**Background**

A start-up is putting gait therapy for children with spinal muscular atrophy or cerebral palsy into its first partner clinics. These children can't stand or step unaided. The clinics need a powered lower-limb exoskeleton in its own wheeled safety frame, in which a child walks across a room while one therapist works within reach.

**Goals**

- Carry a child of up to 40 kg, walking at 0.4 m/s.
- Fit hips 250 to 340 mm across, thighs of 250 to 320 mm (hip to knee) and lower legs of 240 to 310 mm (knee to ankle).
- Move the hip from 20° back to 95° forward, the knee from 0° to 95° and the ankle 20° each way. Open each leg 15° sideways.
- Let the child sit down on a bench and rise again.
- Yield softly to a muscle spasm, and show the therapist how much effort the child makes.
- Run 2.5 hours on a charge.
- Offer the therapist a handle that adjusts from 1.1 to 1.3 m.
- Let one therapist refit it for the next child without tools.

**Constraints**

- It must roll through a 700 mm doorway.
- Complete with its frame, it should weigh no more than 20 kg.
- If power fails or someone presses stop, the child may sink no more than 25 mm. The stop must still work with one fault in it.
- It is used indoors on level floors, under IEC 60601-1 and IEC 80601-2-78.
- Volume is 30 a year. This is a premium product: safety and fit come before cost.
- The maker has a general machine shop. Its suppliers cover castings, sheet and tube work, moulding, printing, gears, springs, coatings, electronics, sewing and orthopaedic work.

# The design

**What a 40 kg child asks of each joint**

About 17 kg of machine moves with the child, so one leg may carry 57 kg, or 560 N. The longest setting is 330 mm of thigh and 320 mm of shank.

| Axis | Load case | Needed | Available |
|---|---|---|---|
| Ankle | All weight at the end of the stiff sole, 80 mm ahead: 560 × 0.08 | 45 N m | 60 peak |
| Knee, walking | 20° bent, 56 mm off the hip-ankle line: 560 × 0.056 | 31 N m | 60 peak |
| Knee, rising | Half of all weight on a level thigh: 280 × 0.33 | 92 N m | 60 peak |
| Hip | Straight leg 35° forward: (6.4 × 0.28 + 1.7 × 0.33 + 1.5 × 0.65) × 9.81 × sin 35° | 19 N m | 14.5 rated, 60 peak |
| Abduction, leg lifted | The same leg 25° out, plus 3 N m from drives hanging outside the hinge | 17 N m | 34 rated, 40 peak |
| Abduction, standing | All weight on the longest leg 5° out, its foot 57 mm outside the hinge: 560 × 0.057 | 32 N m | 34 rated, 40 peak |

The hip's 6.4 kg is the child's leg. The other two masses are my estimates for the knee and ankle drives.

**Choices that set the layout**

| Question | Chosen | Rejected, and why |
|---|---|---|
| Trunk height | Free slides on two posts behind the child | A fixed trunk can't sit down. A powered lift adds an axis for work that the legs can do with springs, not yet in the model, to help them rise. |
| Flexion gearing | Strain wave set, 160:1, 14.5 mm long | A planetary head for 60 N m is about 90 mm long. With a 22 mm motor it would nearly touch the rail at the widest hips. |
| Yielding to spasms | Springs between drive and link | With a rigid drive, gear friction hides the child's effort from the motor current. |
| Abduction | Ball screw on a 50 mm crank | Another flexion drive gives 14.5 N m continuously, and 17 are needed. |
| Power loss | Sprung bolts into the posts | Six motor brakes add thickness and stiffen the legs during a spasm. |

The posts stand behind the child, so the front stays open to the therapist.

**One flexion drive, used six times**

Hips, knees and ankles share a 76 mm drum, about 67 mm thick.

- **Motor:** it gives 0.13 N m, so 0.13 × 160 × 0.7 = 14.5 N m rated. At 4,800 rpm the joint turns 180°/s.
- **Springs:** motor and gear float in the upper link. A 46.5 mm lever pushes a slider between four springs of 136 N/mm. At 60 N m the lever force is 1,290 N, which moves the slider 1,290 / (4 × 136) = 2.4 mm, or 2.9° at the joint. The springs are fitted 2.5 mm short of free length, so none comes loose.
- **Sensing:** two magnets on the floating drum show the deflection, and so the torque. A ring on the output arm gives the angle.
- **Bearings:** a fork holds the lower link on two bearings 45 mm apart. The foot's middle lies 48 mm inside the joint, so the inner bearing takes 560 × 96.5 / 45 = 1.2 kN. It is rated at 2.7 kN.
- **Stops:** a lug in a 4.4 mm groove stops the joint about 1° past each end of its range.

The hip arm rises 10°, so the thigh folds 110° from it, as the knee does.

**Legs that grow 90 mm**

Each link is a 22 × 14 mm slotted bar in a channel. A pin sets it in 10 mm steps and a cam lever removes the play. At an index hole the bar keeps 8,300 mm⁴ across its width, so 60 N m gives 60,000 × 11 / 8,300 = 80 MPa. Sideways bending adds about as much. Together that is a third of 7075-T6's yield. The index hole's edge raises the first 80 about 2.4 times, to 190 MPa, so the bar's fatigue life in walking is still to be worked out.

**Opening the legs**

The motor turns a 3 mm lead screw through 3:1 gears, about 314:1 at the crank. At the inner end of travel the crank's lever shrinks to 46 mm, so at 40 N m the screw carries 40 / 0.046 = 870 N, against a rating of 2.8 kN. The same push crosses a 6 × 15 mm bearing, whose lower rating has yet to be checked. A strain gauge on a 1 mm web in the crank arm reads the torque.

**Holding the child up**

The hips lie 152 mm ahead of the posts. If the frame takes all the weight, each post bends under 560 × 0.152 / 2 = 43 N m. With the longest legs it leans about 10 mm at the cross arms. An aluminium tube of that size would lean about 30 mm, so the posts are steel.

The rails reach far forward so that the frame doesn't tip when the longest legs are held out level with no foot on the floor. Each leg then adds the 3.33 kg m of the hip's row. With all else taken at the hips, the centre of mass lies (57 × 0.152 + 2 × 3.33) / 63 = 0.243 m ahead of the posts, and an estimated 0.85 m up. The front wheels touch the floor 383 mm ahead. Less 30 mm for the lean of posts and rails, (383 − 243 − 30) / 850 gives about 7°, and IEC 60601-1 asks for 5° in use. Casters 140 mm further back would leave nothing. In transport it asks for 10°, so the frame is moved between rooms with the legs hanging: (383 − 138 − 30) / 750 gives 16°.

With the legs out, each front wheel bears 245 N and bends its rail under 245 × 0.358 = 88 N m. A 3 mm wall keeps that to 117 MPa, under half of 6061-T6's yield; 2 mm would reach 152.

The bushes sit about 180 mm apart. They jam only if friction exceeds 180 / (2 × 152) = 0.6, and acetal on chrome is near 0.2.

Clamped collars are the down-stops. Springs above them carry 120 N in standing and 420 N after 25 mm of sinking. For sitting, the therapist lowers the collars.

Solenoids hold back a 5 mm bolt on each post. Without power the bolts drop into holes 15 mm apart. Each then carries 280 N at rest, against 1.5 kN. To stay within that after a 15 mm drop, the catch must give 9 mm: 280 × (15 + 9) = 1,500 × 9 / 2. How far frame and harness give is to be calculated; if less, the bolts need buffers.

**Making 30 a year**

Milling from solid avoids tooling for the structure. Only the headrest pad needs a mould.

| Pieces | Material | Process and its demand on shape |
|---|---|---|
| Links, brackets, hip blocks | 7075-T6 | Milled; many pocket corners 5.5 mm for a 10 mm cutter |
| Drive housings | 7075-T6 | Turned, then milled |
| Frame clamps, hoods, box covers | 6061-T6 | Milled |
| Posts | 42CrMo4 tube | Sawn, drilled, ground, hard-chromed |
| Arch | 6061-T4 tube | Bent at one 55 mm radius |
| Rails; cross tubes | 6061-T6; 7075-T6 | Sawn and drilled |
| Pelvis tubes | Titanium grade 2 | Sawn, slotted, ground |
| Spring levers | 42CrMo4 | Milled; only the fork hardened |
| Abduction gears | C45 | Turned, hobbed, hardened |
| Drive and lift springs | Spring steel | Coiled; drive springs also shot-peened and preset |
| Post bushes | Acetal | Turned |
| Guards, battery tub, cable brackets | PA12 | Printed |
| Back box | 5052-H32 | Laser-cut, bent |
| Corset and cuff shells | PP | Cut flat, formed hot; laid out on cones so they unroll |
| Pads, belts, vest | Fabric | Cut, sewn |
| Sandal straps, footbed | Leather | Cut, then sewn or cemented |

Motors, strain wave sets, bearings, ball screws, casters, post locks, battery and pressure insoles are bought.

**Power, stop and cables**

The pack holds 21.6 V × 7 Ah = 151 Wh. At an estimated 55 W that lasts 2.7 hours. The stop button has two contacts: one drops the relays, the other the transistors. Either one cuts the motors and releases the post bolts.

One bus runs down each leg from board to board and crosses each flexion axis under the covers. Loops bridge the telescopes and are held at both ends.

**Assembly and service**

1. Build each drive as a unit: motor, gear, spring pack, link bearings, sensor board.
2. Build the pelvis with its screw drives, back box and battery.
3. Add the hips, then slide in knees and ankles, and screw on the sandals. Plug in the motor and sensor cables and fit the hoods. Lay the bus over them, close it in with the covers, then fit box lids and cuffs.
4. Add sleeves, collars, posts and rails, then the arch.
5. Shut the back lid, and fit the headrest and corset.

A knee or ankle drive slides out once its cables, its pin and the cam lever's bolt are out. For the knee, the thigh cuff's carrier comes off first, as it covers that bolt.

**Check against the brief**

| Target | Verdict |
|---|---|
| 40 kg child | Walking torques are within the drives' peak by calculation; motor heating, gear life and spring life are to be tested |
| 0.4 m/s | To be tested; 50° of knee in 0.4 s is 125°/s, against 180 |
| Hips, thighs, lower legs | Met by the links: 240–350, 240–330, 230–320 mm, against 250–340, 250–320, 240–310. The corset is shaped for 270 mm hips; its fit at other widths is to be tested |
| Hip, knee, ankle range | Met: −30° to 110°, 0° to 110°, ±25°, against −20° to 95°, 0° to 95°, ±20° |
| 15° sideways | Missed on the floor. The drive gives 25°, but at the widest hips and longest legs the ankle meets the rail at 5 to 6°. At 15° it would reach 175 + 67 + 650 × sin 15° = 410 mm from the middle, and the doorway allows 350. Question to the buyer: is 15° with the foot lifted over the rail enough? |
| Sit and rise | Missed unaided: 92 N m with the machine, against 60, so the therapist helps lift. Constant-force springs on the posts, set by hand to each child's weight, must carry at least 560 − 2 × 60 / 0.33 = 196 N plus friction for the heaviest, and the bolts must hold the trunk whenever no child is strapped in, as the machine's own 17 × 9.81 = 167 N wouldn't keep it down. Whether the motors can hold their peak through a whole rise is to be tested |
| Yield and show effort | Missed in part: the flexion joints yield 2.9° at peak by calculation, with the feel to be tested, but abduction has no spring. Torque is measured on all eight axes; the therapist's display is still to be designed. Abduction needs springs at its ball nut, their rate and room to be worked out |
| 2.5 hours | Not shown: 2.7 estimated, but 2.2 once the pack has worn to 80%. The 55 W are to be worked out axis by axis and tested; if they stand, the pack must grow |
| Handle 1.1–1.3 m | Met: 1.08 to 1.34 m at five heights |
| Refit without tools | Missed in part: leg length, hip width and headrest height are set by hand; hip depth, cuff height and foot height need a key. Clamping levers and detent pins must replace those screws too, and the room for them is to be worked out: on the hip arm the screws stand 10 mm apart |
| 700 mm doorway | Met: 650 mm over the grips and 683 over the clamp ears. A collar lever that pointed outward would make it 699, so both stand behind their sleeves. Casters swivelled sideways would make it 762, so the therapist first locks all four in line by their pedals |
| 20 kg | Missed: about 23.1 kg estimated, and the springs still to be added weigh more. Question to the buyer: may it be heavier, as it rolls? |
| Sink under 25 mm | Open: 15 mm by hole pitch and 9 mm of give in the catch leave under 1 mm for the fall before a bolt is out. Free fall covers that in under 15 ms, and later crosses the bolt's 1.5 mm of play in 3 ms. The holes must be closer together, and the solenoids' release specified to suit; catching a moving trunk is to be tested |
| Stop with one fault; standards | Two channels provided; tipping clears 5° in use and 10° in transport by calculation; all to be tested |
| 30 a year, premium | Suited to small batches; not costed |

Three more limits, of which the first two must go:

- At 240 mm hips, a corset still shaped for 270 mm meets the hip arm before 15° of abduction. Such hips need a narrower corset, changed by hand and proved clear of the arm at 15°.
- The sandal is 168 mm long, so bigger feet need further sole sizes. Their shapes are to be worked out; the ankle's peak allows a stiff sole up to 60 / 560 = 0.107 m ahead of it.
- The drive springs are highly stressed, which is why they are peened and preset. At 60 N m they are pressed 4.9 mm, which puts about 1,060 MPa in the wire; their life must be calculated before it is tested.

The model that follows has none of the changes still called for above. The present corset at narrow hips and the unsprung abduction hold up its release, as each could hurt a child, and so do the tilt test and the post bolts' catch until both are passed.

design.py (build123d, millimetres) builds the pieces and their assembly, and ends with product, the parts list, where each made piece names the folder of its shop programs. Its other words: bodies: what moves as one, the first standing still; joins: how the copies of a body hold; joints: a tree, each at 0 in the pose drawn; stops: copies that meet at the end of a range; loops: pins that close a linkage; couples: gears, screws, belts and cables; followers: pushed along until they touch; rolls: how it runs on the floor; springs: their two ends; order: each copy with the way it comes from, and how far; show: about six seconds of the product at work; along: threaded on before the wire is fixed; carries: the load of its use; yearly: how many are made in a year; spec: the ratings, loads, sizes and flows of such a product; drives: what moves each axis; tools: tool points with their payload; harnesses: wires and cables with their ends, holds and runs, cut to length; tolerances: datums, sizes and fits that matter, by piece. Part 1 of 5:

FILE: design.py
"""ATLAS 2030 paediatric gait exoskeleton in its wheeled frame: eight driven axes, six of them series-elastic."""

import functools
import math
from bisect import bisect
from contextlib import contextmanager

from build123d import *


# ---- Frame. The child faces -y; +x is the child's left; the posts stand at y = 0.
FRAME_W, GRIP_D, POST_D, POST_WALL = 650, 23, 20, 1.9
POST_X, POST_GROUND = (FRAME_W - GRIP_D) / 2, POST_D - 0.1  # ground, then chromed to 19.94
ARCH_Z, ARCH_R, GRIP_Z, SEAM_Z = 1078, 55, 1003, 990
ARCH_PIN, ARCH_PIN_HOLE, ARCH_PIN_HEAD, ARCH_KEY = 20, 5.1, 9.5, 10  # under the seam
ARCH_LEG_D, ARCH_LEG_WALL, ARCH_RISE, ARCH_STEP = 16, 4, 260, 65  # the arch rises to 1.35 m on tubes inside the posts
ARCH_SLOT = (1 - ARCH_KEY, -ARCH_KEY - ARCH_RISE)
RAIL_D, RAIL_WALL, RAIL_Z, RAIL_Y = 22, 3, 119, (-435, 288)  # so far forward that legs held out don't tip the frame
POST_Z = RAIL_Z + 14
CASTER_Y, CASTER_H, CASTER_TRAIL, WHEEL_D = (-408, 264), 96, 25, 75
RAIL_SCREW = 30  # from each caster's stem toward the middle of the rail
TEE_TOP, TEE_EAR, TEE_LUG, SLIT = 54, (21, 46), -21, 1.6
TEE_SAW, TEE_SLIT = 50, [(33.5, 90), (33.5, 22)]  # the slit runs down to the socket's floor
CROSS_Z, CROSS_D, CROSS_WALL, CROSS_Y, CROSS_HALF = 664, 20, 4, 65, 180
END_BLOCK_X, SOCKET_PIN, SOCKET_FLOOR, SOCKET_SAW, SOCKET_SLIT = 140, 54, 26, 50, [(-100, -29), (-55.5, -29)]
EYE_HALF, EYE_EAR, EYE_END, SPINE_PINCH, SOCKET_PINCH = 18, 17, 25, (-6, 6), [(-59, -15.5), (-48, -15.5)]  # pinch screws of the cross tubes
SLEEVE_D, SLEEVE_BORE, BUSH_SEAT, BUSH_L, BUSH_PIN = 40, 36, 36.5, 28, 12
BUSH_FLANGE, COLLAR_Z, COLLAR_H, COLLAR_EAR, LEVER_OPEN = 3, 438, 12, 21, 120
DROP, REBOUND = 25, 5  # the trunk sinks so far on its springs, and they follow it so far up
SLEEVE_Z, PLUNGER_L = (COLLAR_Z + COLLAR_H + DROP, 684), DROP + REBOUND + BUSH_L
PLUNGER_SLOT_W, PLUNGER_FLOOR, PLUNGER_SLOT = 3.6, 11.7, (BUSH_PIN - 1, BUSH_PIN + DROP + REBOUND - 0.3)
LIFT_SEATS = (COLLAR_Z + COLLAR_H + PLUNGER_L, SLEEVE_Z[1] + BUSH_FLANGE - BUSH_L)
LIFT_WIRE, LIFT_D, LIFT_COILS, LIFT_FREE = 3.5, 32, 11, 161  # 6 N/mm each: 60 N as it stands, 210 N at the stop
# Without power a sprung bolt behind each slide block drops into a row of holes in the post, and holds the trunk at any height
SLIDE_HALF, LOCK_Z, LOCK_NOSE, LOCK_THREAD, LOCK_BOLT, LOCK_STROKE = 25, CROSS_Z + 8, 10, 12, 5, 2.5
LOCK_HOLE, LOCK_PITCH, LOCK_ROWS = 6.5, 15, range(-19, 14)

# ---- Settings and pose
HIP_WIDTH, HIP_WIDTHS = 270, (240, 350)
THIGH, SHANK, EXTENSION, SOLE = 240, 230, 90, 98
ABDUCTION, HIP_FLEXION, KNEE_FLEXION = 5, 4, 10
DORSIFLEXION = KNEE_FLEXION - HIP_FLEXION
ABDUCTIONS, HIP_FLEXIONS, KNEE_FLEXIONS, DORSIFLEXIONS = (-10, 25), (-30, 110), (0, 110), (-25, 25)
HIP_Y, HIP_Z, HIP_TILT = -152, 569, 10  # the hip arm rises so far that the thigh folds no further than the knee
HIP_FOLDS = [90 - HIP_TILT - angle for angle in HIP_FLEXIONS]  # of the thigh, from the hip arm's line
HINGE_X, DRIVE_Y = 95, -31  # abduction axis and the plane of its drive

# ---- Flexion joint. z runs along the axis away from the child, y toward the upper link.
DRUM_D, LINK_Z, TANG_Z, CHEEK_Z = 76, 6, 12, 27.3
MAIN_BEARING, MAIN_SEATS = (50, 65, 7), (8, 15)  # 71810 back to back, ring on ring: their pressure lines meet the axis 34 mm apart
OUT_BEARING, OUT_SEAT, CAP_BEARING, CAP_SEAT = (35, 47, 7), 45, (50, 62, 6), 0.5  # 6807 and 6710 carry the fork, 45 mm apart
NECK_THREAD, NECK_PITCH, NECK_END, NECK_THREAD_END = 47, 0.75, CAP_SEAT + 0.5, 7  # the rotor cover screws in here
COVER_RELIEF, COVER_END, COVER_BORE = (NECK_THREAD - 1.1, CAP_SEAT + 1.3), NECK_THREAD_END - 1.5, 44
MOTOR_D, MOTOR_L, MOTOR_PILOT, MOTOR_PCD, MOTOR_SHAFT, MOTOR_SHAFT_L = 43, 22, 14, 22, 4, 11.5
CROSS_PIN, CROSS_PIN_L, CROSS_PIN_AT = 1.5, 8, 7  # hub and pinion are bonded and pinned to the shaft
MOTOR_Z, LEVER_Z, SPLINE_Z, DRUM_Z = 24.5, 27.5, 30.5, 52
LEAD_ANGLE, LEAD_R, LEAD_Z = 40, 21, 1.1  # outlet of the motor's lead
RATIO, SPLINE_D, SPLINE_W, SPLINE_PCD, CUP_PCD, CUP_BORE, HUB_PCD, HUB_D = 160, 70, 6, 62, 24, 16, 17, 9  # size 20 short cup set
FLANGE_D, SPIGOT_D = 71, 52
ROD_D, ROD_Y, ROD_Z = 8, 46.5, (19.8, 38.2)  # the lever's pivot lies in the rods' plane and doesn't cock the slider
PIVOT_D, PIVOT_L, SLIDER_L, SLIDER_TRAVEL = 4, 8, 12, 2.4
SPRING_WIRE, SPRING_D, SPRING_COILS, SPRING_FREE, SPRING_L = 3, 15, 3.5, 26.5, 24  # 136 N/mm each, 20.5 N m a degree in all
PACK_HALF, PACK_Z, PACK_SCREWS = 33.6, 45.4, [(-22, 57.8), (22, 57.8)]
SENSOR_Z, SENSOR_T, TRACK_R, MAGNET_R = PACK_Z + 10, 1.2, 24.3, 34
MAGNETS = [(-3, MAGNET_R), (3, MAGNET_R)]  # north up and south up: the field between them changes by 13 mT a degree
SENSOR_OUTLINE = [(-3.5, 21.2), (3.5, 21.2), (28, 36), (28, 61.6), (-28, 61.6), (-28, 36)]
HOOD_HALF, HOOD_WALL, HOOD_TOP, HOOD_Z, SKIRT, CROOK = 36, 2, 64, 59.5, 19, 37.5
SHOULDER, HOOD_SCREWS = 69, [(65.5, 13), (65.5, 21)]
ARM_Z, POST_FOOT, COVER_Z, WIRE_Z, LOOM_Z, TIE_Y = (54, 58), 34, 64, 60, 48.6, 58.2
WIRE_HALF = WIRE_Z - ARM_Z[1]
BRIDGE_HALF, BRIDGE_Y = 18, (-51, -39)
BRIDGE_MID = sum(BRIDGE_Y) / 2
ARM_SCREWS, FORK_PINS = [(-6.5, BRIDGE_MID), (6.5, BRIDGE_MID)], [(-14.5, BRIDGE_MID), (14.5, BRIDGE_MID)]
CAP_D, CAP_Z, CAP_END, GUIDE_FACE, ENCODER_BORE = 66, -1, -55, LINK_Z - 0.1, 38
CAP_PINS, CAP_SCREWS, ANKLE_SCREWS = ([(-x, y), (x, y)] for x, y in ((14.5, -42.5), (14.5, -50), (9, -48.5)))
# A lug under the output arm runs in a groove of the drum, too narrow for a finger, and meets its ends 1 degree past the range
LUG_R, LUG_W, LUG_ARC, GROOVE_W, GROOVE_Z = 31.5, 3.2, 8, 4.4, DRUM_Z - 3.5

# ---- Telescopic links, in the frame of the joint above them
BAR_HALF, BAR_Z, BAR_GAP, CLAMP_Y, TICK = 11, 20, 40, -140, 10
GUIDE_Z, GUIDE_END = 27, -160
INDEX_D, INDEX_AT, KEEPER_SCREWS = 4, (CLAMP_Y - 7, 14), [(-14.5, GUIDE_END + 5), (14.5, GUIDE_END + 5)]
BOX_HALF, BOX_Y, BOX_Z, BOX_R, LID_T = 28, (-119, BRIDGE_Y[0] - 0.3), 65, 3, 1.5
BOX_SCREWS = [(x, y) for x in (-24.6, 24.6) for y in (-54.7, -115.6)]
TIE_SCREWS, TONGUE_X, TONGUE_Y = [(22, 37), (22, 44)], BOX_HALF + 2.5, BOX_Y[0] - 8.5
BOARD_W, BOARD_L, BOARD_T, BOARD_Y, BOARD_Z = 48, 52, 1.6, -85, GUIDE_Z + 22
BOARD_HOLES = [(-19, 20), (19, 20), (-19, -6), (19, -6)]
CARRIER_SCREWS, CARRIER_ROWS = [(-17, -106), (17, -106)], 5
CUFF_ARM_W, CUFF_ARM_T, CUFF_ARM_R, CUFF_ARM_Z, CUFF_ARM_LEGS, KNOB_X = 16, 7, 5.5, 1, (65, 105), 40
T_SLOT_W, T_SLOT_H, T_SLOT_X = CUFF_ARM_W + 0.3, CUFF_ARM_T + 0.1, (22, 49)
CUFF_ARM_HOLES, CUFF_ARM_SLOT = (-25, -33, -41, -49), (-97, -44)
HOLDER_T, HOLDER_SCREWS, SHELL_T = 8, 16, 3
THIGH_CUFF_Y, THIGH_CUFF_Z, THIGH_CUFF_R = -155, -72, 55
SHIN_CUFF_Y, SHIN_CUFF_Z, SHIN_CUFF_R, SHIN_CUFF_AHEAD = -112, -56, 39, 8
RIVET_ANGLE, RIVETS = 300, (-52, -41, 2, 13)

# ---- Foot. The sandal's x runs to the toe and z up from the tread.
SHOE_Z, UPRIGHT_Z, UPRIGHT_HALF, JAW_Y, FOOT_ROWS = -48, (-15, -7), 12, (-42, -22), 5
TREAD_T, PLATE_T, FOOTBED_T, LEATHER_T = 4, 8, 2, 3
FOOTBED_Z = TREAD_T + PLATE_T + FOOTBED_T
HEEL_X, HEEL_R, TOE_X, PLATE_X, HEEL_SCREWS, INSOLE_LEAD = -18, 30, 120, 30, (-7, 9, 25), (38, 4.5)
BALL_X, TONGUE_HALF = 80, 17
INSOLE_TIE, TIE_GROOVE_R, TIE_GROOVE_DEEP = [(CAP_END, 16), (BRIDGE_Y[1], 19)], 6, 1.5
HOOP_R, VAMP_HALF, FOREFOOT_X, TOE_STRAP_X, TOE_APEX = HEEL_R + 0.3, 33, 63, 79, 110

# ---- Abduction. Origin on the hinge, in the drive's plane
TUBE_D, TUBE_WALL, TUBE_Y, TUBE_Z, TUBE_HALF = 16, 4, -DRIVE_Y, 29, 150
TUBE_SEAT, TUBE_GROUND = TUBE_D - 0.1, TUBE_D - 0.13
BLOCK_X, BLOCK_Y, BOSS_Y, STOP_X, PINCH, SLIT_END = (-68, 15), (20, 42), 66, -62, (-56, -45), -TUBE_Z - 5
HINGE_BEARING, SCREW_BEARING = (17, 35, 10), (6, 15, 5)  # 6003 and 719/6
BRACKET_HALF, BRACKET_FLAT, BRACKET_TOP, STOP_SLOT, CLIP_GROOVE = 19, -20, 47, 2.5, (37, 1.6)
ARM_X = HIP_WIDTH / 2 - HINGE_X + LINK_Z
HIP_ARM_HALF, HIP_ARM_END, DEPTH_HOLES = 18, 135, (110, 120, 130)
CRANK, CRANK_ANGLE, TRUNNION_Z, TRUNNION_D = 50, sum(ABDUCTIONS) / 2, 45.5, 6
TIE_HOLE, CRANK_SCREWS, CRANK_PINS, STAY_SCREWS = (-39.5, 46.5), [(0, -10), (0, 10)], [(-9, -10), (9, -10)], (20, 30)
MODULE, PINION_Z, WHEEL_Z, BACKLASH, SCREW_D, SCREW_LEAD = 0.5, 18, 54, 0.04, 10, 3
GEAR_GAP = MODULE * (PINION_Z + WHEEL_Z) / 2
CASE_Z, GEAR_TOP, CASE_HALF = 11.5, 25.5, 9.5
NUT_D, NUT_LUG, GUARD_D, GUARD_EAR, SCREW_GUARD_SCREWS = 21, 9, 26, 13.3, [(-10, -2.5), (10, -2.5)]
CASE_SCREWS, CASE_PINS, GUARD_SCREWS = [(-13, -14), (-13, 14), (31, -14), (31, 14)], [(-7, 16.6), (25, -16.6)], [(-9, -9), (-9, 9)]
CASE_PIN_FIT, CASE_PIN_FLOAT = 3.02, 0.5  # the second dowel floats so far each way in a slot that points at the first
THREAD_Z, BUFFER_SEAT, BUFFER_T = (-87, -9), -22, 3  # the nut meets a buffer half a degree past each end of the range
WEB_AT, WEB_D, WEB_T, FORK_HALF, GAUGE_TIE = (-38, 3), 13, 1, 14.2, (-29, -6.3)
CRANK_PIN_L, CRANK_CLIP, CRANK_GROOVE, LUG_END = 10, (5, 11, 0.7), 0.75, FORK_HALF - 1  # DIN 6799
STAY_T, STAY_SEAT = 7, 6.2
HINGE_MOUNTS, HINGE_BOARD, HINGE_BOARD_Y, SHAFT_END, SHAFT_BORE = [(0, -24.5), (0, 24.5)], (28, 58), BOSS_Y + 15, BOSS_Y + 8, 10

# ---- Trunk
SPINE_HALF, SUPPORT_Y, SUPPORT_T, SUPPORT_HALF, HEAD_RISE = 12, -52, 6, 20, 36
SUPPORT_SCREWS, SHELL_SCREWS, BASE_SCREWS, HEAD_SCREWS = (575, 655), (550, 595, 638, 693, 745), (680, 771), (858, 878)
PACK_BOTTOM, PACK_TOP, PACK_CROWN, PACK_TAIL, PACK_SLOPE, PACK_T = 668, 778, -2, 696, 27, 2
SIDE_X, LEDGE = (45, 85), 7
MASTER_W, MASTER_L, MASTER_Z, MASTER_HOLES = 74, 82, 724, [(x, y) for x in (-32, 32) for y in (-36, 36)]
STOP_Y, CHARGER, SWITCH = -24, (-26, -16), (26, -16)
BATTERY, PAD_T, TUB_Y, TUB_SCREWS, TUB_LID_X = (70, 57, 76), 2, (-3, 59), [(0, 7), (0, 23)], 22
BATTERY_LEAD = (-BATTERY[1] / 2 - 4.5, 20)
CORSET_Y, CORSET_Z, CORSET_A, CORSET_B, CORSET_N, CLOTH_T = -115, 600, 116, 54, 2.3, 3
CORSET_APEX = (0, CORSET_B, 1800)
HEADREST, HEADREST_Z = (136, 82, 20), 892
STRAP_SCREW, STRAP_HOLES, CLAMP_T = (51, 918), (-6, 6), 3
LADDER_AT, LADDER_X, WEBBING_T, WEBBING_HALF, SHOULDER_Z = 0.765, 56, 1.2, 12, 849.3

RED, BLACK, NAVY, TAN = "#e8321e anodised", "#1c1f23 anodised", "#1d2130 plastic", "#d9b494 plastic"
ALU, HARD_ALU, SHEET_ALU, CROMO = "aluminium 6061-T6", "aluminium 7075-T6", "aluminium 5052-H32", "alloy steel 42CrMo4"
PITCH = {2.5: 0.45, 3: 0.5, 4: 0.7, 5: 0.8, 6: 1, 10: 1.5}
PRESS = 0.01  # interference of bearings and rods; a dowel is this much over, and its seat this much under
SLIP = 0.03  # play of a hole that comes off its pin, and of a thin bearing ring in retaining compound
SNUG = 0.005  # play of the pilots that centre the strain wave set
RAW = 0.15  # play of a bore that takes tube as drawn
EDGE = 0.3  # chamfer on the open edges of pieces that are too long to tumble
OUT_JOURNAL, CUP_PILOT = OUT_BEARING[0] + PRESS, CUP_BORE - SNUG
CUT = Mode.SUBTRACT


# ======== Features

PIECES, MAKERS, building = {}, {}, []


def listed(name, entry):
    """Enters a piece in the parts list. Its function keeps the holes, threads, turned profile and ribs that it draws."""

    def enter(draw):
        @functools.cache
        @functools.wraps(draw)
        def make():
            building.append(make.features)
            part = draw()
            building.pop()
            return part

        make.features = {**entry, "name": name, "holes": [], "threads": []}
        PIECES[name], MAKERS[name] = entry, make
        return make

    return enter


def made(name, material, finish, **words):
    return listed(name, {"folder": name.lower().replace(" ", "_"), "material": material, "finish": finish, **words})


def bought(name, sold_as, material, finish, grams, **words):
    return listed(name, {"bought": sold_as, "material": material, "finish": finish, "grams": grams, **words})


def thread(d, start, end, male=False, pitch=None):
    return {"male": male, "d": d, "pitch": pitch or PITCH[d], "from": list(start), "to": list(end)}


def polar(r, angle):
    """The point at r, turned by angle from +y toward -x."""
    return -r * math.sin(math.radians(angle)), r * math.cos(math.radians(angle))


def bolt_circle(d, count, start=0):
    return [polar(d / 2, start + 360 * k / count) for k in range(count)]


def spot(axis, u, v, w):
    """Sketch point (u, v) at w along the axis: Z sketches in (x, y), X in (y, z), Y in (x, z)."""
    return Vector({"Z": (u, v, w), "X": (w, u, v), "Y": (u, w, v)}[axis])


@contextmanager
def pad(start, end, axis="Z", mode=Mode.ADD):
    """Extrudes what is sketched inside it from start to end along the axis."""
    with BuildSketch({"Z": Plane.XY.offset(start), "X": Plane.YZ.offset(start), "Y": Plane.XZ.offset(-start)}[axis]) as sketch:
        yield sketch
    extrude(sketch.sketch, amount=end - start, dir=spot(axis, 0, 0, 1), mode=mode)


def pocket(start, end, axis="Z"):
    return pad(start, end, axis, CUT)


def rect(u0, u1, v0, v1, r=0, mode=Mode.ADD):
    with Locations(((u0 + u1) / 2, (v0 + v1) / 2)):
        if r:
            RectangleRounded(abs(u1 - u0), abs(v1 - v0), r, mode=mode)
        else:
            Rectangle(abs(u1 - u0), abs(v1 - v0), mode=mode)


def disc(d, *centres, mode=Mode.ADD):
    with Locations(*(centres or [(0, 0)])):
        Circle(d / 2, mode=mode)


def slot(w, a, b, mode=Mode.ADD):
    with Locations(((a[0] + b[0]) / 2, (a[1] + b[1]) / 2)):
        SlotCenterToCenter(math.dist(a, b), w, rotation=math.degrees(math.atan2(b[1] - a[1], b[0] - a[0])), mode=mode)


def outline(*corners, mode=Mode.ADD):
    """A polygon of (u, v) or (u, v, radius)."""
    if sum(a[0] * b[1] - a[1] * b[0] for a, b in zip(corners, corners[1:] + corners[:1])) < 0:
        corners = corners[::-1]
    face = Face(Wire.make_polygon([c[:2] for c in corners]))
    for u, v, r in (c for c in corners if len(c) > 2 and c[2] > 0):
        face = face.fillet_2d(r, [face.vertices().sort_by_distance((u, v, 0))[0]])
    add(face, mode=mode)


def both_sides(*corners):
    """The corners, and their mirror images in u."""
    return [*corners, *((-c[0], *c[1:]) for c in reversed(corners) if c[0])]


def holes(d, centres, mouth, end, axis="Z", lead=0.0, exit_lead=0.0):
    """Holes from mouth to end, with a 45 degree lead-in or countersink."""
    tools, deep = [], abs(end - mouth)
    for u, v in centres:
        building[-1]["holes"].append({"d": d, "from": list(spot(axis, u, v, mouth)), "to": list(spot(axis, u, v, end)), "lead": lead, "exit_lead": exit_lead})
        plane = Plane(spot(axis, u, v, mouth), z_dir=spot(axis, 0, 0, end - mouth))
        tools.append(Solid.make_cylinder(d / 2, deep, plane))
        if lead:
            tools.append(Solid.make_cone(d / 2 + lead, d / 2, lead, plane))
        if exit_lead:
            tools.append(Solid.make_cone(d / 2, d / 2 + exit_lead, exit_lead, plane.offset(deep - exit_lead)))
    add(tools, mode=CUT)


def countersunk(m, centres, mouth, end, axis="Z"):
    """Clearance holes for ISO 10642 heads."""
    holes(m + 0.4, centres, mouth, end, axis, lead=0.62 * m - 0.2)


def tapped(m, centres, mouth, end, axis="Z", through=False, pitch=None):
    """Threads from mouth to end; a blind one is drilled three pitches deeper."""
    pitch, plain = pitch or PITCH[m], building[-1]["holes"][:]
    holes(m, centres, mouth, end, axis)
    if not through:
        holes(m - pitch, centres, end, end + math.copysign(3 * pitch, end - mouth), axis)
    building[-1]["holes"] = plain
    building[-1]["threads"] += [{**thread(m, spot(axis, u, v, mouth), spot(axis, u, v, end), pitch=pitch), "through": through} for u, v in centres]


def other_hand():
    """Mirrors the part in x."""
    mirror(about=Plane.YZ, mode=Mode.REPLACE)
    for cut in building[-1]["holes"] + building[-1]["threads"]:
        cut["from"][0], cut["to"][0] = -cut["from"][0], -cut["to"][0]


def turned(*corners):
    """Revolves a profile of (diameter, z) or (diameter, z, chamfer) about z."""
    points, profile = [Vector(c[0] / 2, c[1]) for c in corners], []
    for k, corner in enumerate(corners):
        here, beside = points[k], (points[k - 1], points[(k + 1) % len(points)])
        profile += [here + (p - here).normalized() * corner[2] for p in beside] if len(corner) > 2 else [here]
    building[-1]["profile"] = [(p.X, p.Y) for p in profile]
    with BuildSketch(Plane.XZ) as sketch:
        outline(*building[-1]["profile"])
    revolve(sketch.sketch, axis=Axis.Z)


def ring(bore, d, length, edge=0.0):
    """A plain ring, bush or tube that stands on z = 0."""
    broken = (edge,) if edge else ()
    with BuildPart() as part:
        turned((bore, 0), (d, 0, *broken), (d, length, *broken), (bore, length))
    return part.part


def gear(teeth):
    """Sketches a spur gear of 20 degrees, a tooth on +x."""
    pitch_r = MODULE * teeth / 2
    base, root, tip = pitch_r * math.cos(math.radians(20)), pitch_r - 1.25 * MODULE, pitch_r + MODULE
    involute = lambda r: math.tan(a := math.acos(min(base / r, 1))) - a
    half = lambda r: (math.pi * MODULE / 2 - BACKLASH) / (2 * pitch_r) + involute(pitch_r) - involute(r)
    at = lambda k, side, r: Vector(r, 0).rotate(Axis.Z, 360 * k / teeth + side * math.degrees(half(r)))
    foot, rim = max(base, root), []
    for k in range(teeth):
        for side in (-1, 1):
            rim.append(Edge.make_three_point_arc(*(at(k, side, r) for r in (foot, (foot + tip) / 2, tip))))
            if foot > root:
                rim.append(Edge.make_line(at(k, side, root), at(k, side, foot)))
        rim += [Edge.make_line(at(k, -1, tip), at(k, 1, tip)), Edge.make_line(at(k, 1, root), at(k + 1, -1, root))]
    add(Face(Wire.combine(rim)[0]))


def eased(keys, values, at):
    """A smooth curve through the values that never overshoots them."""
    rates = [(b - a) / (v - u) for a, b, u, v in zip(values, values[1:], keys, keys[1:])]
    slopes = [rates[0], *(2 * p * q / (p + q) if p * q > 0 else 0 for p, q in zip(rates, rates[1:])), rates[-1]]
    k = min(max(bisect(keys, at) - 1, 0), len(rates) - 1)
    step = keys[k + 1] - keys[k]
    t = (at - keys[k]) / step
    return (1 + 2 * t) * (1 - t) ** 2 * values[k] + t * t * (3 - 2 * t) * values[k + 1] + t * (1 - t) * step * ((1 - t) * slopes[k] - t * slopes[k + 1])


def oval(a, b, rows, full=2.0):
    """A course round an oval. Rows: (angle from +y toward +x, lower edge, upper edge)."""
    angles, lows, highs = zip(*rows)

    def course(share):
        angle = angles[0] + share * (angles[-1] - angles[0])
        u, v = math.sin(math.radians(angle)), math.cos(math.radians(angle))
        swell = (abs(u) ** full + abs(v) ** full) ** (-1 / full)
        return Vector(a * u * swell, b * v * swell), eased(angles, lows, angle), eased(angles, highs, angle)

    return course


def about(middle, *rows):
    """Rows for an oval that are alike on both sides of the middle angle."""
    return [(middle - a, *edges) for a, *edges in reversed(rows) if a] + [(middle + a, *edges) for a, *edges in rows]


def curve(*rows):
    """A course along a spline. Rows: (x, y, lower edge, upper edge)."""
    runs = [0]
    for a, b in zip(rows, rows[1:]):
        runs.append(runs[-1] + math.dist(a[:2], b[:2]))
    keys, line = [run / runs[-1] for run in runs], Edge.make_spline([Vector(row[:2]) for row in rows])
    return lambda share: (line @ share, eased(keys, [row[2] for row in rows], share), eased(keys, [row[3] for row in rows], share))


def creased(*rows):
    """A course of straights and arcs. Rows: (x, y, radius, lower edge, upper edge). It keeps the shares at which each arc starts and ends."""
    corners, path = [Vector(row[:2]) for row in rows], []
    for a, b, c, row in zip(corners, corners[1:], corners[2:], rows[1:]):
        into, onward = (b - a).normalized(), (c - b).normalized()
        setback = row[2] * math.tan(math.radians(into.get_angle(onward)) / 2)
        path += [Edge.make_line(path[-1] @ 1 if path else a, b - into * setback), Edge.make_tangent_arc(b - into * setback, into, b + onward * setback)]
    path.append(Edge.make_line(path[-1] @ 1, corners[-1]))
    marks = [sum(edge.length for edge in path[:k]) / sum(edge.length for edge in path) for k in range(len(path) + 1)]

    def course(share):
        k, keys = min(bisect(marks, share), len(path)) - 1, [0, *(sum(arc) / 2 for arc in course.arcs), 1]
        return path[k] @ ((share - marks[k]) / (marks[k + 1] - marks[k])), *(eased(keys, [row[n] for row in rows], share) for n in (3, 4))

    course.arcs = list(zip(marks[1:-1:2], marks[2::2]))
    return course


def stretch(course, start, end):
    """The part of a course between two shares."""
    return lambda share: course(start + share * (end - start))


def lapped(course, rise, start, end):
    """A course that steps to its left between two shares, to lie over another."""

    def stepped(share):
        foot, *edges = course(share)
        ahead = course(min(share + 1e-4, 1))[0] - course(max(share - 1e-4, 0))[0]
        t = min(max((share - start) / (end - start), 0), 1)
        return foot + ahead.normalized().rotate(Axis.Z, 90) * rise * t * t * (3 - 2 * t), *edges

    return stepped


def cone(course, lift, apex):
    """The ribs of the cone through a course and an apex, lift off it to the course's left: lower end, upper end and normal.

    The apex may be a function of the share, and shift where the course runs flat.
    """

    def rib(share):
        foot, low, high = course(share)
        ahead = course(min(share + 1e-4, 1))[0] - course(max(share - 1e-4, 0))[0]
        tip = Vector(apex(share) if callable(apex) else apex)
        rise = (tip - foot) / tip.Z
        out = rise.cross(ahead).normalized()
        return foot + rise * low + out * lift, foot + rise * high + out * lift, out

    return rib


def panel(course, thickness, lift=0.0, apex=(0, 0, 1e7), count=40):
    """Cloth or sheet that is cut flat and laid on a cone."""
    rib = cone(course, lift, apex)
    building[-1].update(rib=rib, thickness=thickness, course=course, lift=lift, apex=apex)
    sections = [(a, b, b + out * thickness, a + out * thickness) for a, b, out in (rib(k / count) for k in range(count + 1))]
    rails = [Edge.make_spline(list(corners), parameters=list(range(count + 1))) for corners in zip(*sections)]
    sides = [Face.make_surface_from_curves(a, b) for a, b in zip(rails, rails[1:] + rails[:1])]
    add(Solid(Shell(sides + [Face(Wire.make_polygon(sections[k])) for k in (0, -1)])))


def hook_tab(make_strap, share):
    """The start of a strap, led through its ring and laid back on it with hook and loop. Without the fold"""
    make_strap()
    strap = make_strap.features
    with BuildPart() as part:
        panel(stretch(strap["course"], 0, share), 2, strap["lift"] + strap["thickness"], strap["apex"])
    return part.part


# ======== Standard parts

HEADS = {
    "ISO4762": ("Cap screw", {2.5: (4.5, 2.5), 3: (5.5, 3), 4: (7, 4), 5: (8.5, 5), 6: (10, 6)}),
    "ISO7380": ("Button screw", {2.5: (4.7, 1.35), 3: (5.7, 1.65), 4: (7.6, 2.2), 5: (9.5, 2.75), 6: (10.5, 3.3)}),
    "ISO10642": ("Countersunk screw", {}),
    "ISO4026": ("Set screw", {}),
    "ISO4017": ("Hexagon bolt", {6: (10, 4)}),
}
NUTS = {"ISO4032 M4": (7, 3.2), "ISO4035 M6": (10, 3)}


def hexagon(flats):
    RegularPolygon(flats / 2, 6, major_radius=False)


def draw_screw(norm, m, length):
    d, h = HEADS[norm][1].get(m, (2.24 * m, 0))
    head = {"ISO4762": [(m, 0), (d, 0), (d, h, 0.1 * m)], "ISO7380": [(m, 0), (d, 0), (d, 0.15 * h), (0.85 * d, 0.5 * h), (0.5 * d, h)], "ISO10642": [(m, -0.62 * m), (d, 0)]}
    with BuildPart() as part:
        turned((0, -length), (m, -length, 0.1 * m), *head.get(norm, [(m, h)]), (0, h))
        if norm == "ISO4017":
            with pad(0, h):
                hexagon(d)
        else:
            with pocket(h - 0.45 * m, h):
                hexagon((0.8 if norm == "ISO4762" else 0.55) * m)
    return part.part


def draw_nut(m, flats, h):
    with BuildPart() as part:
        with pad(0, h):
            hexagon(flats)
            disc(m, mode=CUT)
    return part.part


def draw_pin(d, length):
    with BuildPart() as part:
        turned((0, 0), (d + PRESS, 0, 0.1 * d), (d + PRESS, length, 0.1 * d), (0, length))
    return part.part


def standard(name, sold_as, draw, *sizes, **words):
    if name not in PIECES:
        listed(name, {"bought": sold_as, **words})(lambda: draw(*sizes))
    return name


def screw(norm, m, length):
    finish = "stainless steel" if m < 3 or norm == "ISO4017" else "blackened steel"
    return standard(f"{HEADS[norm][0]} M{m}x{length}", f"{norm} M{m}x{length}", draw_screw, norm, m, length, finish=finish)


cap, button, sunk, grub, bolt = (functools.partial(screw, norm) for norm in HEADS)


def nut(norm, m):
    return standard(f"Nut M{m}", f"{norm} M{m}", draw_nut, m, *NUTS[f"{norm} M{m}"])


def dowel(d, length):
    sold_as = f"hardened dowel pin {d} m6 x {length}, steel, ISO 8734"
    return standard(f"Dowel {d}x{length}", sold_as, draw_pin, d, length, material="hardened steel, 60 HRC", finish="ground steel", grams=round(0.0061 * d * d * length, 1))


def draw_standoff(length, stud):
    with BuildPart() as part:
        with pad(0, length):
            hexagon(5.5)
        if stud:
            with pad(-stud, 0):
                disc(3)
        holes(3, [(0, 0)], length, length - 7 if stud else 0)
    return part.part


def standoff(length, stud=6):
    threads = [thread(3, (0, 0, length), (0, 0, length - 7 if stud else 0))] + [thread(3, (0, 0, 0), (0, 0, -stud), male=True)] * bool(stud)
    sold_as = f"male-female hexagon standoff M3 x {length} + {stud}" if stud else f"hexagon standoff M3 x {length}"
    return standard(f"Standoff M3x{length}", sold_as + ", aluminium", draw_standoff, length, stud, material="aluminium", finish="aluminium", grams=round(0.07 * length, 1), threads=threads)


def draw_strap_ring(width):
    with BuildPart() as part:
        with pad(0.1, 3):
            rect(0, 10, -width / 2 - 2, width / 2 + 2, 3)
            rect(2.5, 6, -width / 2, width / 2, 1, CUT)
    return part.part


def strap_ring(width):
    return standard(f"Strap ring {width}", f"sew-on strap loop for {width} mm webbing, acetal", draw_strap_ring, width, material="acetal (POM)", finish="#15171b plastic", grams=1)


def bearing(name, sold_as, sizes, grams=None):
    """Lists a ball bearing as its outer and its inner ring."""
    bore, d, width = sizes
    race = bore + 0.32 * (d - bore)
    words = lambda share: {"material": "bearing steel", "finish": "ground steel", "grams": round(grams * share, 1)} if grams else {}
    return (standard(f"{name} outer", sold_as, ring, race + 0.3, d, width, 0.3, **words(0.6)), standard(f"{name} inner", sold_as, ring, bore, race, width, **words(0.4)))


# ======== Frame


def arch_line(foot):
    with BuildLine(Plane.XZ) as line:
        FilletPolyline((-POST_X, foot), (-POST_X, ARCH_Z), (POST_X, ARCH_Z), (POST_X, foot), radius=ARCH_R)
    return line.wire()


def arch_tube(bore, d, foot):
    with BuildPart() as part:
        with BuildSketch(Plane((-POST_X, 0, foot))):
            disc(d)
            disc(bore, mode=CUT)
        sweep(path=arch_line(foot))
    return part.part


@made("Arch", "aluminium 6061-T4", "aluminium")
def make_arch():
    return arch_tube(POST_D - 2 * POST_WALL, POST_D, SEAM_Z)


@bought("Arch grip", "foam grip sleeve 20 x 23, cut to length", "foam", "#15181b plastic", 20)
def make_arch_grip():
    return arch_tube(POST_D, GRIP_D, GRIP_Z)


@made("Arch leg", HARD_ALU, "aluminium")
def make_arch_leg():
    with BuildPart() as part:
        with pad(-ARCH_RISE - 70, 28):
            disc(ARCH_LEG_D)
            disc(ARCH_LEG_D - 2 * ARCH_LEG_WALL, mode=CUT)
        holes(ARCH_PIN_HOLE, [(0, -ARCH_PIN - z) for z in range(0, ARCH_RISE + 1, ARCH_STEP)], ARCH_LEG_D / 2, -ARCH_LEG_D / 2, "Y")
        with pocket(-ARCH_LEG_D, STOP_SLOT - ARCH_LEG_D / 2, "X"):  # the post's key screw runs here, and keeps the rails parallel
            slot(4.1, *((0, z) for z in ARCH_SLOT))
    return part.part


def detent_pin(d, grip, head):
    with BuildPart() as part:
        turned((0, -grip - 4), (d, -grip - 4, 0.8), (d, 0), (d + 1.5, 0), (d + 1.5, 2), (head, 2), (head, 5, 1), (0, 5))
    return part.part


@bought("Arch pin", "ball detent pin 5, grip 20", "stainless steel", "stainless steel", 6)
def make_arch_pin():
    return detent_pin(5, POST_D, ARCH_PIN_HEAD)


@made("Post", CROMO, "chrome")
def make_post():
    """The rims of its cross holes are broken like its ends, as hands and bushes slide over them."""
    bore = POST_D - 2 * POST_WALL
    with BuildPart() as part:
        turned((bore, POST_Z), (POST_GROUND, POST_Z, EDGE), (POST_GROUND, SEAM_Z, EDGE), (bore, SEAM_Z))
        holes(ARCH_PIN_HOLE, [(0, SEAM_Z - ARCH_PIN)], POST_D / 2, -POST_D / 2, "Y")
        holes(LOCK_HOLE, [(0, LOCK_Z + LOCK_PITCH * k) for k in LOCK_ROWS], POST_D / 2, POST_D / 4, "Y")
        tapped(4, [(0, SEAM_Z - ARCH_KEY)], -POST_D / 2, POST_WALL + 1 - POST_D / 2, "X", through=True)
    return part.part


@made("Rail", ALU, BLACK)
def make_rail():
    with BuildPart() as part:
        with pad(*RAIL_Y, "Y"):
            disc(RAIL_D)
            disc(RAIL_D - 2 * RAIL_WALL, mode=CUT)
        holes(5.2, [(0, y - math.copysign(RAIL_SCREW, y)) for y in CASTER_Y], -RAIL_D / 2, 0)
    return part.part


def caster_block(nose, rail_end):
    """Origin on the rail's axis over the stem; the rail comes from +y."""
    seat = CASTER_H - RAIL_Z
    with pad(nose, 40, "Y"):
        outline((-15, seat), (15, seat), (15, 15, 14), (-15, 15, 14))
    holes(RAIL_D + RAW, [(0, 0)], 40, rail_end, "Y", lead=0.5)
    tapped(10, [(0, 0)], seat, -9, through=True)  # M10 caster stem
    tapped(5, [(0, RAIL_SCREW)], seat, -10, through=True)  # its screw passes the rail's near wall and bears on the far one


@made("Front caster block", ALU, BLACK)
def make_front_caster_block():
    with BuildPart() as part:
        caster_block(-46, RAIL_Y[0] - CASTER_Y[0])
        with pad(-30, CASTER_H - RAIL_Z):
            rect(-15, 15, -46, -24)
        with pocket(-30, 6):
            rect(-11, 11, -43, -30, 5.5)
    return part.part


@made("Rear caster block", ALU, BLACK)
def make_rear_caster_block():
    with BuildPart() as part:
        caster_block(-30, CASTER_Y[1] - RAIL_Y[1])
    return part.part


CASTER = "swivel castor 75 x 25, M10 x 10, three-way pedal for brake, free and direction lock, 60 kg"


@bought("Caster head", CASTER, "zinc steel", "#1c1f23 plastic", 40, threads=[thread(10, (0, 0, 0), (0, 0, 10), male=True)])
def make_caster_head():
    with BuildPart() as part:
        turned((0, -16), (17, -16), (17, -14.2), (12, -14.2), (12, -8), (38, -8), (38, 0, 2), (10, 0), (10, 10, 1), (0, 10))
    return part.part


@bought("Caster fork", CASTER, "PA6-GF30", "#c3cacf plastic", 85)
def make_caster_fork():
    axle = (CASTER_TRAIL, WHEEL_D / 2 - CASTER_H)
    with BuildPart() as part:
        with pad(-19, 19, "X"):
            outline((-21, -8.2), (20, -8.2), (21, -30, 20), (axle[0] + 13, axle[1] - 3, 8), (axle[0] - 1, axle[1] - 13, 8), (-21, -28, 8))
        with pad(-80, 0, mode=Mode.INTERSECT):
            outline((-19, -21, 18), (19, -21, 18), (19, 50), (-19, 50))
        with pocket(-14, 14, "X"):
            disc(WHEEL_D + 5, axle)
        holes(12.2, [(0, 0)], -8, -14)
        holes(18, [(0, 0)], -14, -40)
        with pad(-20, 20, "X"):
            disc(8, axle)
    return part.part


@bought("Caster pedal", CASTER, "PA6-GF30", "#d8402a plastic", 10)
def make_caster_pedal():
    with BuildPart() as part:
        with pad(-12, 12, "X"):
            outline((20.05, -9), (50, -10, 20), (68, -20, 2), (66, -25, 2), (48, -17, 20), (20.35, -16))
    return part.part


@bought("Caster wheel", CASTER, "rubber", "#66727e plastic", 85)
def make_caster_wheel():
    with BuildPart() as part:
        Cylinder(WHEEL_D / 2, 25)
        fillet(part.edges().filter_by(GeomType.CIRCLE), 8)
        for side in (-1, 1):
            with pocket(side * 9.5, side * 12.5):
                disc(52)
                disc(20, mode=CUT)
        Cylinder(8, 27.6)
        Hole(4.1)
    return part.part


@made("Tee clamp", ALU, BLACK)
def make_tee_clamp():
    with BuildPart() as part:
        with pad(-15, 15, "X"):
            outline(*both_sides((25, -15), (25, 15), (15, 15, 6), (15, TEE_TOP)))
        with pad(-25, 25, "Y", Mode.INTERSECT):
            outline(*both_sides((15, -15, 4), (15, TEE_TOP)))
        with pad(-7, 7, "X"):
            outline(*both_sides((12, TEE_LUG - 7, 5), (12, -14)))
        with pad(-8, 8, "Y"):
            outline((14, TEE_EAR[1] - 8), (28, TEE_EAR[1] - 8, 6), (28, TEE_TOP, 6), (14, TEE_TOP))
        holes(RAIL_D + RAW, [(0, 0)], 25, -25, "Y", lead=0.5, exit_lead=0.5)
        holes(POST_D, [(0, 0)], TEE_TOP, POST_Z - RAIL_Z, lead=0.5)
        with pocket(-SLIT / 2, SLIT / 2, "X"):
            rect(-26, 26, -30, -5)
        with pocket(-SLIT / 2, SLIT / 2, "Y"):
            slot(TEE_SAW, *TEE_SLIT)
        holes(5.5, [(0, TEE_LUG)], 7, 0, "X")
        tapped(5, [(0, TEE_LUG)], -7, -SLIT / 2, "X", through=True)
        holes(5.5, [TEE_EAR], -8, 0, "Y")
        tapped(5, [TEE_EAR], 8, SLIT / 2, "Y", through=True)
    return part.part


@made("Post sleeve", ALU, BLACK)
def make_post_sleeve():
    length = SLEEVE_Z[1] - SLEEVE_Z[0]
    with BuildPart() as part:
        turned((SLEEVE_BORE, 0), (SLEEVE_D, 0), (SLEEVE_D, length), (SLEEVE_BORE, length))
        holes(BUSH_SEAT, [(0, 0)], 0, PLUNGER_L + 1)
        holes(BUSH_SEAT, [(0, 0)], length, length - BUSH_L)
        holes(3 - PRESS, [(0, BUSH_PIN)], SLEEVE_D / 2, SLEEVE_D / 2 - 3, "Y")  # a pin keeps the lower bush in
        holes(LOCK_NOSE + 0.2, [(0, LOCK_Z - SLEEVE_Z[0])], SLEEVE_D / 2, SLEEVE_D / 2 - 4, "Y")
    return part.part


@made("Upper bush", "acetal (POM)", "black plastic")
def make_upper_bush():
    bore, seat = POST_D + 0.2, BUSH_SEAT + 0.09
    with BuildPart() as part:
        turned((bore, 0, 0.5), (SLEEVE_D, 0), (SLEEVE_D, BUSH_FLANGE), (seat, BUSH_FLANGE), (seat, BUSH_L, 1), (bore, BUSH_L, 0.5))
        holes(LOCK_NOSE + 0.5, [(0, SLEEVE_Z[1] + BUSH_FLANGE - LOCK_Z)], SLEEVE_D / 2, POST_D / 4, "Y")
    return part.part


@made("Lower bush", "acetal (POM)", "black plastic")
def make_lower_bush():
    """A plunger in the sleeve: it stands on the collar and carries the lift spring."""
    bore, d = POST_D + 0.2, BUSH_SEAT - 0.2
    with BuildPart() as part:
        turned((bore, 0, 0.5), (d, 0, 0.5), (d, PLUNGER_L, 1), (bore, PLUNGER_L, 0.5))
        with pocket(PLUNGER_FLOOR, SLEEVE_D / 2, "Y"):
            slot(PLUNGER_SLOT_W, *((0, z) for z in PLUNGER_SLOT))
    return part.part


@made("Lift spring", "spring steel", "blackened steel")
def make_lift_spring():
    return ring(LIFT_D - 2 * LIFT_WIRE, LIFT_D, LIFT_SEATS[1] - LIFT_SEATS[0])


@made("Height collar", ALU, BLACK)
def make_height_collar():
    """Clamped to the post, it is the trunk's down-stop, with or without power."""
    with BuildPart() as part:
        with pad(0, COLLAR_H):
            disc(SLEEVE_D + 1)
            rect(-14, 14, 0, COLLAR_EAR + 6, 3)
        holes(POST_D, [(0, 0)], 0, COLLAR_H, lead=0.5, exit_lead=0.5)
        with pocket(0, COLLAR_H):
            rect(-1.6, 1.6, 0, 30)
        holes(6.4, [(COLLAR_EAR, COLLAR_H / 2)], -14, 0, "X")
        tapped(6, [(COLLAR_EAR, COLLAR_H / 2)], 14, 1.6, "X", through=True)
    return part.part


def clamping_lever(m, stud, reach):
    with BuildPart() as part:
        turned((0, -stud), (m, -stud, 0.5), (m, 0), (10, 0), (10, 4), (14, 4), (14, 20, 2), (0, 20))
        with pad(-4, 4, "Y"):
            outline((0, 10), (reach, 24, 2), (reach - 1, 30, 2), (0, 19))
    return part.part


@bought("Collar lever", "adjustable clamping lever M6 x 25, lever 45 mm, zinc", "zinc", "#1c1f23 paint", 39, threads=[thread(6, (0, 0, 0), (0, 0, -25), male=True)])
def make_collar_lever():
    return clamping_lever(6, 25, 45)


@bought("Width lever", "adjustable clamping lever M5 x 20, lever 45 mm, zinc", "zinc", "#1c1f23 paint", 36, threads=[thread(5, (0, 0, 0), (0, 0, -20), male=True)])
def make_width_lever():
    return clamping_lever(5, 20, 45)


@bought("Headrest lever", "adjustable clamping lever M4 x 10, lever 30 mm, zinc", "zinc", "#1c1f23 paint", 15, threads=[thread(4, (0, 0, 0), (0, 0, -10), male=True)])
def make_headrest_lever():
    return clamping_lever(4, 10, 30)


def slide_block():
    """Origin on the post at the cross arm, which comes from -x."""
    top = SLEEVE_Z[1] + BUSH_FLANGE - CROSS_Z
    with pad(-26, top + 3):
        outline((-30, -SLIDE_HALF, 3), (23, -SLIDE_HALF, 14), (23, SLIDE_HALF, 14), (-30, SLIDE_HALF, 3))
    with pad(-65, -30, "X"):
        outline(*both_sides((14, -21.5, 4), (14, 15, 9)))
    holes(SLEEVE_D + RAW, [(0, 0)], -26, top, lead=0.5)
    holes(POST_D + 2, [(0, 0)], top + 3, top)
    holes(CROSS_D + RAW, [(0, 0)], -65, -SOCKET_FLOOR, "X", lead=0.5)
    with pocket(-SLIT / 2, SLIT / 2, "Y"):
        slot(SOCKET_SAW, *SOCKET_SLIT)
    holes(9, SOCKET_PINCH, -14, -8, "Y")
    holes(5.5, SOCKET_PINCH, -8, 0, "Y")
    tapped(5, SOCKET_PINCH, 14, SLIT / 2, "Y", through=True)
    tapped(6, [(-SOCKET_PIN, 0)], 15, 9, through=True)
    tapped(5, [(0, 0)], -SLIDE_HALF, -19, "Y", through=True)
    tapped(LOCK_THREAD, [(0, LOCK_Z - CROSS_Z)], SLIDE_HALF, 19, "Y", through=True, pitch=1)


@made("Left slide block", ALU, BLACK)
def make_left_slide_block():
    with BuildPart() as part:
        slide_block()
    return part.part


@made("Right slide block", ALU, BLACK)
def make_right_slide_block():
    with BuildPart() as part:
        slide_block()
        other_hand()
    return part.part


POST_LOCK = "locking solenoid 12 V 2 W, M12 x 1, bolt 5 sprung out 2.5 without power, 1.5 kN across"
LOCK_NECK, LOCK_TIP = SLEEVE_D / 2 + 0.2 - SLIDE_HALF, POST_D / 2 + 0.7 - SLIDE_HALF


@bought("Post lock", POST_LOCK, "steel", "blackened steel", 48, threads=[thread(LOCK_THREAD, (0, 0, 0), (0, 0, LOCK_NECK), True, 1)])
def make_post_lock():
    bore = LOCK_BOLT + 0.1
    with BuildPart() as part:
        turned((bore, LOCK_TIP), (LOCK_NOSE, LOCK_TIP, 0.5), (LOCK_NOSE, LOCK_NECK), (LOCK_THREAD, LOCK_NECK, 0.5), (LOCK_THREAD, 0), (19, 0), (19, 24, 1), (0, 24), (0, 18), (9, 18), (9, 2), (bore, 2))
        with pocket(16, 24):  # spanner flats
            for side in (-1, 1):
                rect(-10, 10, side * 8.5, side * 10)
    return part.part


@bought("Lock bolt", POST_LOCK, "hardened steel, 60 HRC", "ground steel", 9)
def make_lock_bolt():
    with BuildPart() as part:
        turned((0, LOCK_TIP), (LOCK_BOLT, LOCK_TIP, 0.2), (LOCK_BOLT, 2 + LOCK_STROKE), (8.8, 2 + LOCK_STROKE), (8.8, 18), (0, 18))
    return part.part


def cross_tube(start, end, pins):
    with BuildPart() as part:
        with pad(start, end, "X"):
            disc(CROSS_D)
            disc(CROSS_D - 2 * CROSS_WALL, mode=CUT)
        holes(6.2, [(x, 0) for x in pins], CROSS_D / 2, -CROSS_D / 2)
    return part.part


@made("Cross arm", HARD_ALU, BLACK)
def make_cross_arm():
    return cross_tube(END_BLOCK_X - 12, POST_X - SOCKET_FLOOR - 0.5, (END_BLOCK_X, POST_X - SOCKET_PIN))


@made("Cross bar", HARD_ALU, BLACK)
def make_cross_bar():
    return cross_tube(-CROSS_HALF, CROSS_HALF, (-END_BLOCK_X, 0, END_BLOCK_X))


@bought("Tube plug", "ribbed tube plug 20 x 4", "LDPE", "black plastic", 2)
def make_tube_plug():
    ribs = CROSS_D - 2 * CROSS_WALL + 0.08
    with BuildPart() as part:
        turned((0, -10), (ribs, -10, 1), (ribs, 0), (CROSS_D, 0), (CROSS_D, 3, 1), (0, 3))
    return part.part


def pinched_eye(y, z, half, way, pinches=(0,)):
    """The bore for a cross tube, slit toward way. One screw clocks the tube, those in the ear grip it."""
    holes(CROSS_D + RAW, [(y, z)], half, -half, "X", lead=0.5, exit_lead=0.5)
    with pocket(z - SLIT / 2, z + SLIT / 2):
        rect(-half, half, y, y + way * EYE_END)
    ears = [(x, y + way * EYE_EAR) for x in pinches]
    holes(6.4, [(0, y), *ears], z + EYE_HALF, z)
    tapped(6, [(0, y)], z - EYE_HALF, z - 9, through=True)
    tapped(6, ears, z - EYE_HALF, z - SLIT / 2, through=True)


@made("End block", ALU, BLACK)
def make_end_block():
    with BuildPart() as part:
        with pad(-14, 14, "X"):
            rect(-EYE_END, CROSS_Y + EYE_END, -EYE_HALF, EYE_HALF, 3)
            rect(16, CROSS_Y - 16, -11, 11, 6, CUT)
        for y, way in ((0, -1), (CROSS_Y, 1)):
            pinched_eye(y, 0, 14, way)
    return part.part


# ======== Flexion joint: motor and gear float in the upper link's ring, and bear on it through a lever and four springs

MOTOR = "flat brushless motor 43 x 22, 24 V 70 W, 0.13 N m at 4800 rpm, Hall sensors and encoder, cross-drilled shaft"
REDUCER = "strain wave reducer, short cup component set 20, 160 to 1, 28 N m rated, 64 N m peak"
MOTOR_SCREWS, HUB_SCREWS = bolt_circle(MOTOR_PCD, 3, 60), bolt_circle(HUB_PCD, 3)
SPLINE_SCREWS, SPLINE_PINS, CUP_SCREWS = bolt_circle(SPLINE_PCD, 6), bolt_circle(SPLINE_PCD, 2, 15), bolt_circle(CUP_PCD, 8)
GEAR_Z = SPLINE_Z + SPLINE_W
HOOD_IN, HOOD_CEILING = HOOD_HALF - HOOD_WALL, HOOD_TOP - HOOD_WALL
SPRING_SEAT, RING_T, MAIN_TOP, CAP_TOP = SLIDER_L / 2 + SPRING_L, 1.2, MAIN_SEATS[1] + MAIN_BEARING[2], CAP_SEAT + CAP_BEARING[2]
RING_GROOVE = (MAIN_TOP, MAIN_TOP + RING_T + 0.1)

@bought("Motor stator", MOTOR, "aluminium", "#23262a paint", 72, threads=[thread(3, (*p, 0), (*p, -4)) for p in MOTOR_SCREWS])
def make_motor_stator():
    """The flange's face lies on z = 0; the lead leaves toward +y."""
    with BuildPart() as part:
        turned((4.1, 1.5), (MOTOR_PILOT, 1.5, 0.3), (MOTOR_PILOT, 0), (MOTOR_D, 0, 0.4), (MOTOR_D, -7), (36, -7), (36, 2.2 - MOTOR_L), (4.1, 2.2 - MOTOR_L))
        with pad(0, 2.6):
            rect(-2.4, 2.4, 16.5, LEAD_R)
        holes(3, MOTOR_SCREWS, 0, -4)
    return part.part


@bought("Motor rotor", MOTOR, "steel", "bright steel", 53)
def make_motor_rotor():
    shaft = MOTOR_SHAFT - 0.025
    with BuildPart() as part:
        turned((0, -MOTOR_L), (MOTOR_D - 0.2, -MOTOR_L, 1), (MOTOR_D - 0.2, -7.5), (37, -7.5), (37, 2 - MOTOR_L), (shaft, 2 - MOTOR_L), (shaft, MOTOR_SHAFT_L, 0.3), (0, MOTOR_SHAFT_L))
        holes(CROSS_PIN, [(0, CROSS_PIN_AT)], shaft, -shaft, "Y")
    return part.part


@bought("Cross pin", "coiled spring pin 1.5 x 8, ISO 8750, 1.45 kN in double shear", "spring steel", "blackened steel", 0.1)
def make_cross_pin():
    with BuildPart() as part:
        turned((0, -CROSS_PIN_L / 2), (CROSS_PIN + 0.02, -CROSS_PIN_L / 2, 0.2), (CROSS_PIN + 0.02, CROSS_PIN_L / 2, 0.2), (0, CROSS_PIN_L / 2))
    return part.part


@bought("Circular spline", REDUCER, "cast iron", "grey steel", 70)
def make_circular_spline():
    with BuildPart() as part:
        turned((51, SPLINE_Z), (SPLINE_D, SPLINE_Z, 0.3), (SPLINE_D, GEAR_Z, 0.3), (51, GEAR_Z))
        holes(3.5, bolt_circle(SPLINE_PCD, 12), SPLINE_Z, GEAR_Z)
        holes(3 - PRESS, SPLINE_PINS, SPLINE_Z, GEAR_Z)
    return part.part


@bought("Flexspline", REDUCER, "alloy steel", "bright steel", 22)
def make_flexspline():
    with BuildPart() as part:
        turned((49.4, SPLINE_Z + 0.3), (50.8, SPLINE_Z + 0.3), (50.8, OUT_SEAT - 2, 0.4), (32, OUT_SEAT - 2), (32, OUT_SEAT), (CUP_BORE, OUT_SEAT), (CUP_BORE, OUT_SEAT - 3), (32, OUT_SEAT - 3), (32, OUT_SEAT - 2.7), (49.4, OUT_SEAT - 2.7))
        holes(4.5, CUP_SCREWS, OUT_SEAT, OUT_SEAT - 3)
    return part.part


@bought("Wave generator", REDUCER, "bearing steel", "bright steel", 38)
def make_wave_generator():
    with BuildPart() as part:
        turned((HUB_D, SPLINE_Z), (49.2, SPLINE_Z, 0.3), (49.2, GEAR_Z, 0.3), (24, GEAR_Z), (24, GEAR_Z - 2.5), (HUB_D, GEAR_Z - 2.5))
        holes(2.9, HUB_SCREWS, SPLINE_Z, GEAR_Z)
        holes(8, bolt_circle(29, 6, 30), SPLINE_Z, GEAR_Z)
    return part.part


@made("Input hub", "stainless steel 303", "stainless steel")
def make_input_hub():
    bore, foot = MOTOR_SHAFT, SPLINE_Z - 2.5
    with BuildPart() as part:
        turned((bore, foot, 0.3), (26, foot, 0.3), (26, SPLINE_Z, 0.3), (HUB_D - SNUG, SPLINE_Z), (HUB_D - SNUG, GEAR_Z, 0.4), (bore, GEAR_Z))
        tapped(2.5, HUB_SCREWS, foot, SPLINE_Z, through=True)
        holes(CROSS_PIN, [(0, MOTOR_Z + CROSS_PIN_AT)], HUB_D / 2, -HUB_D / 2, "Y")
    return part.part


def on_spline_pins(mouth, end):
    """A hole for one of the circular spline's dowels, and a slot toward it for the other."""
    hole, (x, y) = SPLINE_PINS
    holes(3 + SLIP, [hole], mouth, end, lead=0.3)
    with pocket(mouth, end):
        slot(3 + SLIP, (0.98 * x, 0.98 * y), (1.02 * x, 1.02 * y))


@made("Motor housing", HARD_ALU, "aluminium", threads=[thread(NECK_THREAD, (0, 0, NECK_END), (0, 0, NECK_THREAD_END), pitch=NECK_PITCH)])
def make_motor_housing():
    neck, bore, spigot = MAIN_BEARING[0] + PRESS, NECK_THREAD - NECK_PITCH, SPIGOT_D - 0.2
    with BuildPart() as part:
        turned((bore, NECK_END, 0.5), (neck, NECK_END, 0.5), (neck, MAIN_TOP), (54, MAIN_TOP), (54, MOTOR_Z), (FLANGE_D, MOTOR_Z), (FLANGE_D, LEVER_Z), (spigot, LEVER_Z), (spigot, LEVER_Z + 2, 0.4),
               (43, LEVER_Z + 2), (43, LEVER_Z), (MOTOR_PILOT, LEVER_Z), (MOTOR_PILOT, MOTOR_Z, 0.3), (44.5, MOTOR_Z), (44.5, NECK_THREAD_END + 2), (bore, NECK_THREAD_END + 2))
        with pocket(NECK_END, NECK_THREAD_END):
            disc(NECK_THREAD)
        for angle in (-LEAD_ANGLE, LEAD_ANGLE):  # the lead leaves toward the front of either leg
            countersunk(3, bolt_circle(MOTOR_PCD, 3, 60 + angle), LEVER_Z, MOTOR_Z)
            with pocket(MOTOR_Z - 1, SPLINE_Z):
                slot(6, polar(17.5, angle), polar(40, angle))
        countersunk(3, SPLINE_SCREWS, MOTOR_Z, LEVER_Z)
        on_spline_pins(LEVER_Z, MOTOR_Z)
    return part.part


@made("Spring lever", CROMO, "blackened steel")
def make_spring_lever():
    """Only its fork is hardened."""
    with BuildPart() as part:
        with pad(LEVER_Z, SPLINE_Z):
            disc(FLANGE_D)
            outline(*both_sides((16, 31), (5.7, 36.5, 4), (5.7, ROD_Y + 2.6, 1.5)))
            slot(PIVOT_D + 0.08, (0, ROD_Y - 1), (0, ROD_Y + 6), CUT)  # a milled slot with a round end
        holes(SPIGOT_D, [(0, 0)], SPLINE_Z, LEVER_Z)
        holes(3.4, SPLINE_SCREWS, SPLINE_Z, LEVER_Z)
        on_spline_pins(SPLINE_Z, LEVER_Z)
    return part.part


@made("Grease shield", "stainless steel 304", "stainless steel")
def make_grease_shield():
    """Shuts the gear's grease off from the slots of the motor's lead."""
    return ring(27, SPIGOT_D - 0.4, 0.5)
